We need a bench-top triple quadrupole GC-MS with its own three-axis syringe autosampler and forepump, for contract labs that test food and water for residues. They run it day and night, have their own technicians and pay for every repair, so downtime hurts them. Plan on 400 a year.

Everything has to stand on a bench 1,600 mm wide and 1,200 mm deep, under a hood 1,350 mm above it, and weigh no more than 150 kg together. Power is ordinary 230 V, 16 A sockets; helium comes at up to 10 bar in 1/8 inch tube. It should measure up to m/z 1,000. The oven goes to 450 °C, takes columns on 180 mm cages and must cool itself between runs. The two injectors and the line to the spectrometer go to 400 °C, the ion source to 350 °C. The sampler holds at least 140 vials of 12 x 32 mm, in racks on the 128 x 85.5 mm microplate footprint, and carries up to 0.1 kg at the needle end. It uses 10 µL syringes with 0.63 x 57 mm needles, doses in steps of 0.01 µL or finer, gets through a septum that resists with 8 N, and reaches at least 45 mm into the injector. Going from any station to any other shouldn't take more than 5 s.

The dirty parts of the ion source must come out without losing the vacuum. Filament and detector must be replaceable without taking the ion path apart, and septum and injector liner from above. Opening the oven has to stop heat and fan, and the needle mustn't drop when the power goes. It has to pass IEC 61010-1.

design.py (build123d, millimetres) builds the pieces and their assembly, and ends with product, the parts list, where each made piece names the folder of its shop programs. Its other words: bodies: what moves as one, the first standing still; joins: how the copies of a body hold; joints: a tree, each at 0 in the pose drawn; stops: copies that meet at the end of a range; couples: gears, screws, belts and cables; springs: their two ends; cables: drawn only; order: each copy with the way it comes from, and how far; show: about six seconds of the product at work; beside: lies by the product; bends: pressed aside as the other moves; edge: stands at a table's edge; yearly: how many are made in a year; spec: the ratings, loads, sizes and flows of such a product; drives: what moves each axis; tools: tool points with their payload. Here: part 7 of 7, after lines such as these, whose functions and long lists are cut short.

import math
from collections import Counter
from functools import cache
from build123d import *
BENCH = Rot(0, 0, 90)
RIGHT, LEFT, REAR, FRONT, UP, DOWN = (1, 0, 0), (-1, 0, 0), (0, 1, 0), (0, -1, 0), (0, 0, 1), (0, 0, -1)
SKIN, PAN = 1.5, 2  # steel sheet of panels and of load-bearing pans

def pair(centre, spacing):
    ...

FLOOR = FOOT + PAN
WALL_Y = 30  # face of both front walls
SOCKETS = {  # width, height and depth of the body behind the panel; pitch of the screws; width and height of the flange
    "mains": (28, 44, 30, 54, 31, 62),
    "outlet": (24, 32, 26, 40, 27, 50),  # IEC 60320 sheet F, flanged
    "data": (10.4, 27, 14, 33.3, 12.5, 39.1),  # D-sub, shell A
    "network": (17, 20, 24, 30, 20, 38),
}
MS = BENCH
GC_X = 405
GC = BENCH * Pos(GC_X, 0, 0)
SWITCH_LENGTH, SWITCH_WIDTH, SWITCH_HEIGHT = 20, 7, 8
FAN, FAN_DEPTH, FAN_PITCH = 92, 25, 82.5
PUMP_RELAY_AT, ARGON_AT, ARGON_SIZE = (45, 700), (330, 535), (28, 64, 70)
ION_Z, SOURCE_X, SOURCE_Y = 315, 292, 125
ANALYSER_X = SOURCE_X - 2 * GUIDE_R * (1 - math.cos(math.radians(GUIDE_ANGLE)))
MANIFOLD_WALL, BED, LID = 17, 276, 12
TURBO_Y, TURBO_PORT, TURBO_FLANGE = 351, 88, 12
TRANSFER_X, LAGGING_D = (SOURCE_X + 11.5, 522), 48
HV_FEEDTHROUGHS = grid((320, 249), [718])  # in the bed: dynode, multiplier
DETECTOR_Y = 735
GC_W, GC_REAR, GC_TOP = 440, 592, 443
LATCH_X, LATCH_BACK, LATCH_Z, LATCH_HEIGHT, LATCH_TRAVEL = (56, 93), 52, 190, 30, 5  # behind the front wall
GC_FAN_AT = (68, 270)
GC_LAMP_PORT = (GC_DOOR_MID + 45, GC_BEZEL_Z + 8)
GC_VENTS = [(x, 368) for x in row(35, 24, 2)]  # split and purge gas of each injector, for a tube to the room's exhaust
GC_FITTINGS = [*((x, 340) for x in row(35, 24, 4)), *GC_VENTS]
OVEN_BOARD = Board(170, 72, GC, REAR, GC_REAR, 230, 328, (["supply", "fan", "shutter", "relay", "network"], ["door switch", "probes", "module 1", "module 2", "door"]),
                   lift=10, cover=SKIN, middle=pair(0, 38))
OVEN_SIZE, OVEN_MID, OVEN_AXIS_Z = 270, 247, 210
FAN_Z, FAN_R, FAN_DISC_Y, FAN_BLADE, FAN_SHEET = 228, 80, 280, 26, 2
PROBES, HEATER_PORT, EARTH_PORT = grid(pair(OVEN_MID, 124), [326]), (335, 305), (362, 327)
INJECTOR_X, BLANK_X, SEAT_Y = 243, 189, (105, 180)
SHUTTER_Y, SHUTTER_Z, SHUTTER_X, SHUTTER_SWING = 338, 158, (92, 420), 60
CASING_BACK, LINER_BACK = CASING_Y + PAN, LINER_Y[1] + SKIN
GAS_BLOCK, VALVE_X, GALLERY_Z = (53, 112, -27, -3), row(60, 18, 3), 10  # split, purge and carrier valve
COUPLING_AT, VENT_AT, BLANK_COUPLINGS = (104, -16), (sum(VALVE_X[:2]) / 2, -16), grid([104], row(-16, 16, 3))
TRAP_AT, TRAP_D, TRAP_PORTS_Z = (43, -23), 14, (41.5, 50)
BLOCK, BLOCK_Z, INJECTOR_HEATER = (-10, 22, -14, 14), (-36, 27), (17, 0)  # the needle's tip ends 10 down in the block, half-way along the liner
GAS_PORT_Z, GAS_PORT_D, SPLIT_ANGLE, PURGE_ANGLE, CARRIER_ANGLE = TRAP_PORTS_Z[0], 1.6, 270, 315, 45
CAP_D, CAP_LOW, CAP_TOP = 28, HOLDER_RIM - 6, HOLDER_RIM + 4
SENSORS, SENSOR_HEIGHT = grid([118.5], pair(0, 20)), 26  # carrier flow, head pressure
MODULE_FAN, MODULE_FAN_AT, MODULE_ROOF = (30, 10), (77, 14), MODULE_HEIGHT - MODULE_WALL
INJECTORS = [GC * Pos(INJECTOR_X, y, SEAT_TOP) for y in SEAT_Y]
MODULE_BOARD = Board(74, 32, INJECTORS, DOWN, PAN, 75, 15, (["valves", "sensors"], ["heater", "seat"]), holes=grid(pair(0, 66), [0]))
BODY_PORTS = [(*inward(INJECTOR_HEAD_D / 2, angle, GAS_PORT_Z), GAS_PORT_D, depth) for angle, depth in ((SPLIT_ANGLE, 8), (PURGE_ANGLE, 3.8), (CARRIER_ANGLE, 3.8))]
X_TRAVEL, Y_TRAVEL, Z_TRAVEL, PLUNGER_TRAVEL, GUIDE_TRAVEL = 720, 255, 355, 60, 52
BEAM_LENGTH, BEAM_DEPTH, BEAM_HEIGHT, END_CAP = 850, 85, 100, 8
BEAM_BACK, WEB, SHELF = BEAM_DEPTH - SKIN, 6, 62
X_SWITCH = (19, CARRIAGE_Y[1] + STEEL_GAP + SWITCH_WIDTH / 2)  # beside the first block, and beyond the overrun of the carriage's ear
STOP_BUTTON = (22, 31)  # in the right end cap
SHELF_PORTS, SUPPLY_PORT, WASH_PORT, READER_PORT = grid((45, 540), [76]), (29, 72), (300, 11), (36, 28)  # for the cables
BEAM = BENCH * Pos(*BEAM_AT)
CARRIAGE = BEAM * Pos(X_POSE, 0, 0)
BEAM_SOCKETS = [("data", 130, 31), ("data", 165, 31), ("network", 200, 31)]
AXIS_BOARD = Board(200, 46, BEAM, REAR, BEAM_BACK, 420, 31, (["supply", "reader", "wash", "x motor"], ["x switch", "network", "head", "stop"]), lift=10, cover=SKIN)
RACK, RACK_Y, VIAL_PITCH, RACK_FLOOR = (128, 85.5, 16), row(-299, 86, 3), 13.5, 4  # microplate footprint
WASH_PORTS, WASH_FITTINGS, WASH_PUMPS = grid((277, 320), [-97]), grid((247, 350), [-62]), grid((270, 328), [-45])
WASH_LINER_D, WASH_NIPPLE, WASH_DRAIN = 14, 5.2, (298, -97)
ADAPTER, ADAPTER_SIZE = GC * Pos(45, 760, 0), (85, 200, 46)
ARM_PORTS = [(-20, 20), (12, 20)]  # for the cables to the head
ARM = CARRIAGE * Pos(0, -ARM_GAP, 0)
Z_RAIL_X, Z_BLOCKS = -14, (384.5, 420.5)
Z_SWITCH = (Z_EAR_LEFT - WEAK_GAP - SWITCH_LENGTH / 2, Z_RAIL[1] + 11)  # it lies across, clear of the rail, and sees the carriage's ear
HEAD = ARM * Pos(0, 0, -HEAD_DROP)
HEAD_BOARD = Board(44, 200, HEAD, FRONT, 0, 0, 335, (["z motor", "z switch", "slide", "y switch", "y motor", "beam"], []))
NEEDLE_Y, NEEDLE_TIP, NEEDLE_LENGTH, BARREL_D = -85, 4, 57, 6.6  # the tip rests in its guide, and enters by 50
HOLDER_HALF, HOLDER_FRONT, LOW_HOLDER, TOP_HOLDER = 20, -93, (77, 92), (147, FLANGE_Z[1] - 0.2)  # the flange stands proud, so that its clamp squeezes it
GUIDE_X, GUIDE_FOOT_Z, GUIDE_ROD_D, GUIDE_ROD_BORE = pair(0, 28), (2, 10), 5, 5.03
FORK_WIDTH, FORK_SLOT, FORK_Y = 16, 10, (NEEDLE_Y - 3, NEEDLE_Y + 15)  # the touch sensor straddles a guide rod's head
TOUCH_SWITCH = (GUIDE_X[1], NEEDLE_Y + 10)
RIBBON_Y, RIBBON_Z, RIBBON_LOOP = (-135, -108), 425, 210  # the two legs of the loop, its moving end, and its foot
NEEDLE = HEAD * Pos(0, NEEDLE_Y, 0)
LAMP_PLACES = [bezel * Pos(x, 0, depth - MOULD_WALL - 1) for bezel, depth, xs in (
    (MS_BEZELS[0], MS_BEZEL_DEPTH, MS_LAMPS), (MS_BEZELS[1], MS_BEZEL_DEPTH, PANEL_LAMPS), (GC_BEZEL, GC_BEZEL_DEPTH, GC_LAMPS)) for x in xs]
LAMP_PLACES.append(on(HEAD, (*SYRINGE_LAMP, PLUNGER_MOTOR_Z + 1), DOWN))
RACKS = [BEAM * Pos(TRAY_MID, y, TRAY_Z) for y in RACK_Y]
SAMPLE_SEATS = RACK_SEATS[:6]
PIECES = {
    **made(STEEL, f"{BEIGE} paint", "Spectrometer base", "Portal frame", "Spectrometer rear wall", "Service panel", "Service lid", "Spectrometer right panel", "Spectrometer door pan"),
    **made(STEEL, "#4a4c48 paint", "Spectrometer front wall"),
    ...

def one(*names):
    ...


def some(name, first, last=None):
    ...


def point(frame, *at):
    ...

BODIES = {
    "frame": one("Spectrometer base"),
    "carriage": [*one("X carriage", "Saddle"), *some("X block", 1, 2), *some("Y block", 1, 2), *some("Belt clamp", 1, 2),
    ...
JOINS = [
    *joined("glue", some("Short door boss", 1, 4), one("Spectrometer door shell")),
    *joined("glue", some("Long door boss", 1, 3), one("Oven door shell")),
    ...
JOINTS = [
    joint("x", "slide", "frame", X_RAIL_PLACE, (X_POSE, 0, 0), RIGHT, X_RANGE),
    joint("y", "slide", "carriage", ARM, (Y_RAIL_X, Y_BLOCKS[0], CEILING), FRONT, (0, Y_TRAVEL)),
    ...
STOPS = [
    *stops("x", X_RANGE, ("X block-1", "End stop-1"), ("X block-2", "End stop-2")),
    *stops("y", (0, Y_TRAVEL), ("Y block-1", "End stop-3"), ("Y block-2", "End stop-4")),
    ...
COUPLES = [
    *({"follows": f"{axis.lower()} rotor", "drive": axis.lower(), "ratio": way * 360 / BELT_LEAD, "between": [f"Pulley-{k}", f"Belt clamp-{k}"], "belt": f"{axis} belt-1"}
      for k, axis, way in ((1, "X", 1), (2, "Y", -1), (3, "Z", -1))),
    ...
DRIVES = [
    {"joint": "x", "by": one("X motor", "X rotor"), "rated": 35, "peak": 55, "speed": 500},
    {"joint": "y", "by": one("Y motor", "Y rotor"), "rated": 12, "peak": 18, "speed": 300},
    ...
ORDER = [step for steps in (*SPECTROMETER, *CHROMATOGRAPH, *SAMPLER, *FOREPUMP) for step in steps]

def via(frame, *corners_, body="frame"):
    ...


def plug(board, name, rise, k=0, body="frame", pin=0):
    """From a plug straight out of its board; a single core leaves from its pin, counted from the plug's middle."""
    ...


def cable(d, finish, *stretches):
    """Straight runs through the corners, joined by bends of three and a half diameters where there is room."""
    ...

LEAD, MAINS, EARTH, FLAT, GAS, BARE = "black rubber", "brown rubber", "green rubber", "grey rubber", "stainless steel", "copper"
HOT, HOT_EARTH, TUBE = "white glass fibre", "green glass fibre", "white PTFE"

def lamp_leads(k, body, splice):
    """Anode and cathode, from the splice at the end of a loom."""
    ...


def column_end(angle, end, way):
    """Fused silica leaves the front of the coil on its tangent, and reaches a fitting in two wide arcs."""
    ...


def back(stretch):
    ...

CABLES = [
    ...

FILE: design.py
    cable(1.2, BARE, via(MS, (*HV_FEEDTHROUGHS[1], BED + 18), (*HV_FEEDTHROUGHS[1], BED + 24), (ANALYSER_X - 15, HV_FEEDTHROUGHS[1][1], BED + 24))),
    cable(0.8, BARE, via(MS, (244, DETECTOR_Y, ION_Z), (252, DETECTOR_Y, ION_Z), (252, 730, 305), (ANALYSER_X - 15, 730, 305))),
    cable(3.2, GAS, via(MS, (14, 718, 405), (100, 718, 405), (100, 812, 385), (360, 812, 385), (360, 812, 60), (360, 592, 60), (ARGON_AT[0], 592, 26), (ARGON_AT[0], ARGON_AT[1] + ARGON_SIZE[1] / 2, 26))),
    cable(3.2, GAS, via(MS, (ARGON_AT[0], ARGON_AT[1] - ARGON_SIZE[1] / 2, 26), (ARGON_AT[0], 460, 26), (390, 460, 26), (390, 460, 350), (378, 480, 350), (378, 480, 326))),
    cable(3.2, GAS, via(MS, (14, 754, 405), (92, 754, 405), (92, 820, 392), (378, 820, 392), (378, 660, 392), (378, 660, 326))),
    cable(3.2, GAS, via(MS, (SOURCE_X, 36, 257), (SOURCE_X, 36, 125), (315, 100, 125), (355, 140, 125), (355, TURBO_Y + 115, 125), (320, TURBO_Y + 115, 105), (299, TURBO_Y + 115, 105))),
    cable(1.6, GAS, via(MS, (345, 480, ION_Z), (ANALYSER_X + 17, 481, ION_Z))),
    # chromatograph
    cable(6, MAINS, via(GC, (380, 563.5, 325), (380, 542, 325), (374, 542, 303), (374, 557, 299), (374, 561, 290.5))),
    cable(6, MAINS, via(GC, (340, 561, 290.5), (340, 557, 305), (362, 533, 308), (380, 527, 300), (380, 527, 278.5))),
    cable(3, LEAD, plug(OVEN_BOARD, "relay", 14), via(GC, (325, 572, 298), (340, 579, 298), (340, 579, 290.5))),
    cable(5, MAINS, via(GC, (372, 563.5, 312), (372, 548, 312), (328, 540, 300), (328, 540, 268), (311.5, 540, 268))),
    cable(3, EARTH, via(GC, (388, 563.5, 312), (388, 552, 312), (400, 552, 295), (400, 580, 275), (395, 580, 253.8), (395, 560, 253.8))),
    cable(3, EARTH, via(GC, (395, 560, 253.8), (395, 574, 253.8), (402, 574, 268), (402, 446, 268), (380, 446, 235), (40, 446, 235), (40, 490, 60), (40, 490, FLOOR + 2.3), (40, 465, FLOOR + 2.3))),
    cable(3, EARTH, via(GC, (97, WALL_Y + SKIN + 2.3, 381), (30, WALL_Y + SKIN + 2.3, 381), (30, 200, 381), (30, 484, 60), (40, 484, FLOOR + 2.3), (40, 465, FLOOR + 2.3))),
    cable(3, HOT_EARTH, via(GC, (HEATER_PORT[0] + 15, LINER_BACK + 2.3, EARTH_PORT[1]), *((EARTH_PORT[0], y, EARTH_PORT[1]) for y in (LINER_BACK + 2.3, 400)),
                            (398, 450, 285), (398, 570, 285), (395, 570, 253.8), (395, 560, 253.8))),
    cable(5, HOT, via(GC, (382, 483, 278.5), (382, 483, 315), (HEATER_PORT[0], 370, HEATER_PORT[1]), (HEATER_PORT[0], 270, HEATER_PORT[1]), (OVEN_MID + 71, 270, FAN_Z + 71))),
    cable(4, LEAD, plug(OVEN_BOARD, "supply", 20), via(GC, (140, 560, 292), (140, 545, 270), (152.5, 545, 270))),
    cable(3, LEAD, plug(OVEN_BOARD, "relay", 40), via(GC, (354, 527, 298), (354, 527, 278.5))),
    cable(3, FLAT, plug(OVEN_BOARD, "network", 35), via(GC, (345, 549, 325), (345, 569.5, 325))),
    cable(5, MAINS, via(GC, (354, 483, 278.5), (354, 483, 305), (247, 450, 305), (247, 425, 284), (247, 422, 284))),
    cable(4, LEAD, plug(OVEN_BOARD, "shutter", 90), via(GC, (340, 430, 298), (340, 400, 225), (340, 352, 225), (356, 352, 225))),
    *(cable(2, LEAD, plug(OVEN_BOARD, "probes", 40 + 10 * k), via(GC, (x, 380, z), (x, 336, z))) for k, (x, z) in enumerate(PROBES)),
    *(cable(4, FLAT, plug(OVEN_BOARD, f"module {k + 1}", 70), via(GC, (296 + 14 * k, 400, 383), (296 + 14 * k, SEAT_Y[k] + 6, 383)),
            via(INJECTORS[k], (74, 6, -9), (74, 6, PAN + 6))) for k in (0, 1)),
    *(cable(3, HOT, plug(MODULE_BOARD, "heater", 32, k), via(module, (*INJECTOR_HEATER, 42), (*INJECTOR_HEATER, BLOCK_Z[1]))) for k, module in enumerate(INJECTORS)),
    *(cable(1.2, LEAD, plug(MODULE_BOARD, "valves", 36, k, pin=pin), via(module, (x + dx, -14, 46), (x + dx, -14, 42)))
      for k, module in enumerate(INJECTORS) for n, x in enumerate(VALVE_X, -1) for dx, pin in zip(pair(0, 3), (-2, n))),
    *(cable(1.2, LEAD, plug(MODULE_BOARD, "valves", 30, k, pin=pin), via(module, (x, MODULE_FAN_AT[1], 42), (x, MODULE_FAN_AT[1], MODULE_ROOF - MODULE_FAN[1])))
      for k, module in enumerate(INJECTORS) for x, pin in zip(pair(MODULE_FAN_AT[0], 3), (-2, 2))),
    *(cable(3, LEAD, plug(MODULE_BOARD, "sensors", 24, k), via(module, (x - 3, y, 34), (x - 3, y, PAN + SENSOR_HEIGHT))) for k, module in enumerate(INJECTORS) for x, y in SENSORS),
    cable(3, LEAD, plug(OVEN_BOARD, "fan", 45), via(GC, (120, 535, 304), (GC_FAN_AT[0], 535, 304), (GC_FAN_AT[0], 535, GC_FAN_AT[1]), (GC_FAN_AT[0], GC_REAR - SKIN - FAN_DEPTH + 3, GC_FAN_AT[1]))),
    cable(3, FLAT, plug(OVEN_BOARD, "door", 50), via(GC, (434, 480, 375), (434, 70, 375), (428, 45, 375), (426, 27, 375)),
          via(GC, (410, 27, 370), (GC_LAMP_PORT[0], 27, GC_LAMP_PORT[1]), (GC_LAMP_PORT[0], 12, GC_LAMP_PORT[1]), body="oven door")),
    *(lead for k in range(6, 12) for lead in lamp_leads(k, "oven door", via(GC, (GC_LAMP_PORT[0], 12, GC_LAMP_PORT[1]), body="oven door"))),
    cable(3, LEAD, plug(OVEN_BOARD, "door switch", 60), via(GC, (45, 450, 330), (45, 60, 230), (55, 45, 230), (55, 30, 230))),
    cable(3, LEAD, plug(OVEN_BOARD, "door switch", 66), via(GC, (42, 450, 322), (42, 75, LATCH_Z), (62, 75, LATCH_Z), (62, LATCH_BACK, LATCH_Z))),
    *(cable(1.6, GAS, via(GC, (GC_FITTINGS[k][0], 578, 340), (GC_FITTINGS[k][0], 440, 340), (347 + 12 * k, 400, 380), (347 + 12 * k, y - 16 + 25, 380), (347, y - 16, 380), (347, y - 16, 385)))
      for k, y in enumerate(SEAT_Y[::-1])),
    # the lines to the two blank seats, and the spectrometer's reagent line, are left out
    *(cable(3.2, GAS, via(GC, (x, 578, z), (x, 430, z), (326 + 8 * k, 390, 378), (326 + 8 * k, y + VENT_AT[1], 378), *((INJECTOR_X + VENT_AT[0], y + VENT_AT[1], level) for level in (378, 385))))
      for k, ((x, z), y) in enumerate(zip(GC_VENTS, SEAT_Y[::-1]))),
    # the split passes the trap and then its valve, the carrier its valve and then the flow sensor; the pressure sensor is teed into the purge line
    *(cable(GAS_PORT_D, GAS, via(module, mouth, mouth - way * lead, *run)) for module in INJECTORS for (mouth, way, *_), lead, run in zip(BODY_PORTS, (12, 6, 6), (
        [(TRAP_AT[0] - TRAP_D / 2, TRAP_AT[1], TRAP_PORTS_Z[0])],
        [(26, -11, GAS_PORT_Z), (34, -11, 50), (VALVE_X[1], -11, 50), (VALVE_X[1], -21, 50), (VALVE_X[1], -21, 42)],
        [(26, 12, GAS_PORT_Z), (38, -5, 53), (121, -5, 53), (121, -10, 45), (121, -10, PAN + SENSOR_HEIGHT)]))),
    *(cable(1.6, GAS, via(module, (TRAP_AT[0] + TRAP_D / 2, TRAP_AT[1], TRAP_PORTS_Z[1]), (VALVE_X[0], -21, TRAP_PORTS_Z[1]), (VALVE_X[0], -21, 42))) for module in INJECTORS),
    *(cable(1.6, GAS, via(module, (VALVE_X[2], -19, 42), (VALVE_X[2], -19, 47), (118, -13, 47), (118, -13, PAN + SENSOR_HEIGHT))) for module in INJECTORS),
    *(cable(1.6, GAS, via(module, (VALVE_X[1], -21, 42), (VALVE_X[1], -21, 50), (100, -8, 50), (*SENSORS[1], 50), (*SENSORS[1], PAN + SENSOR_HEIGHT))) for module in INJECTORS),
    column_end(180, (INJECTOR_X, SEAT_Y[0], 326), UP),
    column_end(90, (TRANSFER_X[1] + 12 - GC_X, SOURCE_Y, ION_Z), LEFT),
    # sampler
    cable(6, LEAD, via(ADAPTER, (0, -100, 23), (0, -135, 23)), via(BENCH, (450, 630, 300), (420, 640, 452), (276, 520, 452), (250, 475, 545)),
          via(BEAM, (*SUPPLY_PORT, -80), (*SUPPLY_PORT, -14))),
    cable(5, LEAD, via(BEAM, (*SUPPLY_PORT, WEB + 3), (*SUPPLY_PORT, 22), (100, 45, 22)), back(plug(AXIS_BOARD, "supply", 32))),
    cable(3, LEAD, plug(AXIS_BOARD, "stop", 50), via(BEAM, (780, *STOP_BUTTON), (BEAM_LENGTH - 16, *STOP_BUTTON))),
    cable(6, LEAD, via(BEAM, (200, BEAM_DEPTH + 2, 31), (200, 125, 31), (370, 105, -105), (500, 105, -125), (490, 120, -205), (500, 260, -205)), via(GC, (345, 645, 325), (345, 595.5, 325))),
    *(cable(4, FLAT, plug(AXIS_BOARD, "network", 30 + 5 * k), via(BEAM, (x, 45 - 5 * k, 36), (x, BEAM_DEPTH - SOCKETS[kind][2], z))) for k, (kind, x, z) in enumerate(BEAM_SOCKETS[::-1])),
    cable(3, LEAD, plug(AXIS_BOARD, "reader", 48), via(BEAM, (*READER_PORT, 16), (*READER_PORT, -58))),
    cable(3, LEAD, plug(AXIS_BOARD, "wash", 60), via(BEAM, (*WASH_PORT, 16), (*WASH_PORT, -28), (328, -45, -28), (328, -45, -41))),
    cable(3, LEAD, via(BEAM, (322, -45, -41), (322, -45, -32), (270, -45, -32), (270, -45, -41))),
    *(cable(2, TUBE, via(BEAM, (x, -107, z), (x, -92, z), (pump + way * 6, -86, -81), (pump + way * 6, -70, -81))) for (x, z), (pump, _), way in zip(WASH_FITTINGS, WASH_PUMPS, (-1, 1))),
    *(cable(2, TUBE, via(BEAM, (pump - way * 6, -70, -81), (pump - way * 6, -80, -85), (*port, -85), (*port, -71))) for port, (pump, _), way in zip(WASH_PORTS, WASH_PUMPS, (-1, 1))),
    *(cable(2.4, TUBE, via(BEAM, (x + way * WASH_NIPPLE, y, -63), (x + way * WASH_NIPPLE, y, -70), (*WASH_DRAIN, -78), (*WASH_DRAIN, -87))) for (x, y), way in zip(WASH_PORTS, (1, -1))),
    cable(5, LEAD, plug(AXIS_BOARD, "x motor", 22), via(BEAM, (770, 60, 30), (791, 60, 30))),
    cable(2, LEAD, plug(AXIS_BOARD, "x switch", 22), via(BEAM, (80, 56, 50), (45, 76, 48), (45, 76, 64), (12, 76, 64), (12, X_SWITCH[1] + SWITCH_WIDTH / 2, 64))),
    # the two 1 mm cables are ribbons on a steel band, 6 and 12 wide, with a rolling loop for each axis; the clips at the ends of the loops are left off
    cable(1, FLAT, plug(AXIS_BOARD, "head", 14), via(BEAM, (540, 76, 48), (540, 76, 66), (185, 76, 66), (185, 76, 93)),
          via(CARRIAGE, (24.5, 76, 93), (24.5, 42.5, 93), (24.5, 42.5, 107), body="carriage"), via(ARM, (24.5, 220, 107), (24.5, 220, 143), (*ARM_PORTS[1], 143), (*ARM_PORTS[1], 200), body="arm"),
          back(plug(HEAD_BOARD, "beam", 12, body="arm"))),
    cable(3, LEAD, plug(HEAD_BOARD, "y motor", 13, body="arm"), via(ARM, (*ARM_PORTS[0], 200), (*ARM_PORTS[0], 146), (-25, 32, 136), (-25, 315, 136), (-18, 328, 130), (-18, 337.4, 130), body="arm")),
    cable(2, LEAD, plug(HEAD_BOARD, "y switch", 15, body="arm"), via(ARM, (-18, 23, 200), (-18, 22, 145), (-24, 38, 145), body="arm")),
    cable(4, LEAD, plug(HEAD_BOARD, "z motor", 12, body="arm"), via(HEAD, (-5, 19, 467.5), (-5, -20, 467.5), (-3, -32, 465.5), (-3, -70, 465.5), (0, -70, 475), (0, -70, 485.4), body="arm")),
    cable(2, LEAD, plug(HEAD_BOARD, "z switch", 15, body="arm"), via(HEAD, (-12, 22, 468), (-12, -11, 468), (-25, -11, 468), (-25, -11, Z_SWITCH[1] + SWITCH_WIDTH / 2), body="arm")),
    cable(1, FLAT, plug(HEAD_BOARD, "slide", 9, body="arm"), via(HEAD, (Z_RAIL_X, 12, 465), (Z_RAIL_X, RIBBON_Y[0], 465), (Z_RAIL_X, RIBBON_Y[0], RIBBON_LOOP), body="arm"),
          via(HEAD, *((Z_RAIL_X, RIBBON_Y[1] + PAN + 0.6, z) for z in (RIBBON_LOOP, RIBBON_Z - 5)), (Z_RAIL_X, -90, RIBBON_Z - 5), (Z_RAIL_X, -90, 344), (0, -85, 309), (0, -72.1, 309), body="slide")),
    cable(1.5, LEAD, via(HEAD, (14.1, -54, 297), (23, -54, 297), (23, -52, 107), (TOUCH_SWITCH[0], -50, 96), (TOUCH_SWITCH[0], FORK_Y[1], 96), body="slide")),
    cable(1.5, LEAD, via(HEAD, (14.1, -50, 299), (20, -50, 299), (18, -36, 254), (14.5, -36, 190.5), body="slide")),
    *lamp_leads(len(LAMP_PLACES) - 1, "slide", via(HEAD, (0, -72.1, 299), (0, -79, 299), body="slide")),
]

# ================================================================ product: one injection


def reach(frame, x, y, top):
    """The values of x, y and z that set the needle guide's foot on a point."""
    foot, goal = (Vector(*point(BENCH.inverse() * f, *p)) for f, p in ((NEEDLE, (0, 0, GUIDE_FOOT_Z[0])), (frame, (x, y, top))))
    return round(goal.X - foot.X, 2), round(foot.Y - goal.Y, 2), round(foot.Z - goal.Z, 2)


def visit(place, depth, plunger, **meanwhile):
    x, y, z = place
    return [{"move": {"x": x, "y": y, **meanwhile}, "seconds": 0.9}, {"move": {"z": z}, "seconds": 0.5}, {"move": {"z": z + depth, "needle guide": depth}, "seconds": 0.3},
            {"move": {"plunger": plunger}, "seconds": 0.6}, {"move": {"z": z, "needle guide": 0}, "seconds": 0.3}, {"move": {"z": 0}, "seconds": 0.5}]


SHOW = [*visit(reach(RACKS[1], *SAMPLE_SEATS[0], RACK_FLOOR + 32), 30, 50, fan=720),
        *visit(reach(INJECTORS[0], 0, 0, CAP_TOP), GUIDE_TRAVEL, 0, fan=1440),
        {"move": {"x": 0, "y": 0, "shutter": SHUTTER_SWING}, "seconds": 0.8}]

product = {
    "name": "Triple quadrupole GC-MS with three-axis autosampler",
    "yearly": 400,
    "pieces": PIECES,
    "bodies": BODIES,
    "joins": JOINS,
    "joints": JOINTS,
    "stops": STOPS,
    "couples": COUPLES,
    "drives": DRIVES,
    "tools": [{"on": "Syringe barrel-1", "at": point(NEEDLE, 0, 0, NEEDLE_TIP), "payload_kg": 0.1}],
    "springs": [{"copy": f"Needle guide spring-{k}", "from": ["needle guide", point(NEEDLE, x, 0, GUIDE_FOOT_Z[1])], "to": ["slide", point(NEEDLE, x, 0, LOW_HOLDER[0])]}
                for k, x in enumerate(GUIDE_X, 1)],
    "bends": [["Door braid-1", "Chromatograph front wall-1"]],
    "cables": CABLES,
    "order": ORDER,
    "show": SHOW,
    "edge": [0, -1, 300],
    "beside": one("Sampler adapter"),
    "spec": {"grams": 133000,
             "volts": 230, "hot": {"Oven heater-1": 450, **dict.fromkeys(some("Cartridge heater", 1, 2), 350), **dict.fromkeys(some("Cartridge heater", 3, 5), 400)},
             # carrier from the seat to its valve, and split from its valve to the seat; between them, and for argon, solvent and the foreline, the tubes are drawn as cables
             "flows": [{"of": "helium", "bar": 10, "in": point(INJECTORS[0], *COUPLING_AT, -6), "out": point(INJECTORS[0], VALVE_X[2], COUPLING_AT[1], 13), "bore": 1},
                       {"of": "helium", "bar": 1, "in": point(INJECTORS[0], VALVE_X[0], VENT_AT[1], 13), "out": point(INJECTORS[0], *VENT_AT, -6), "bore": 1}]},
}
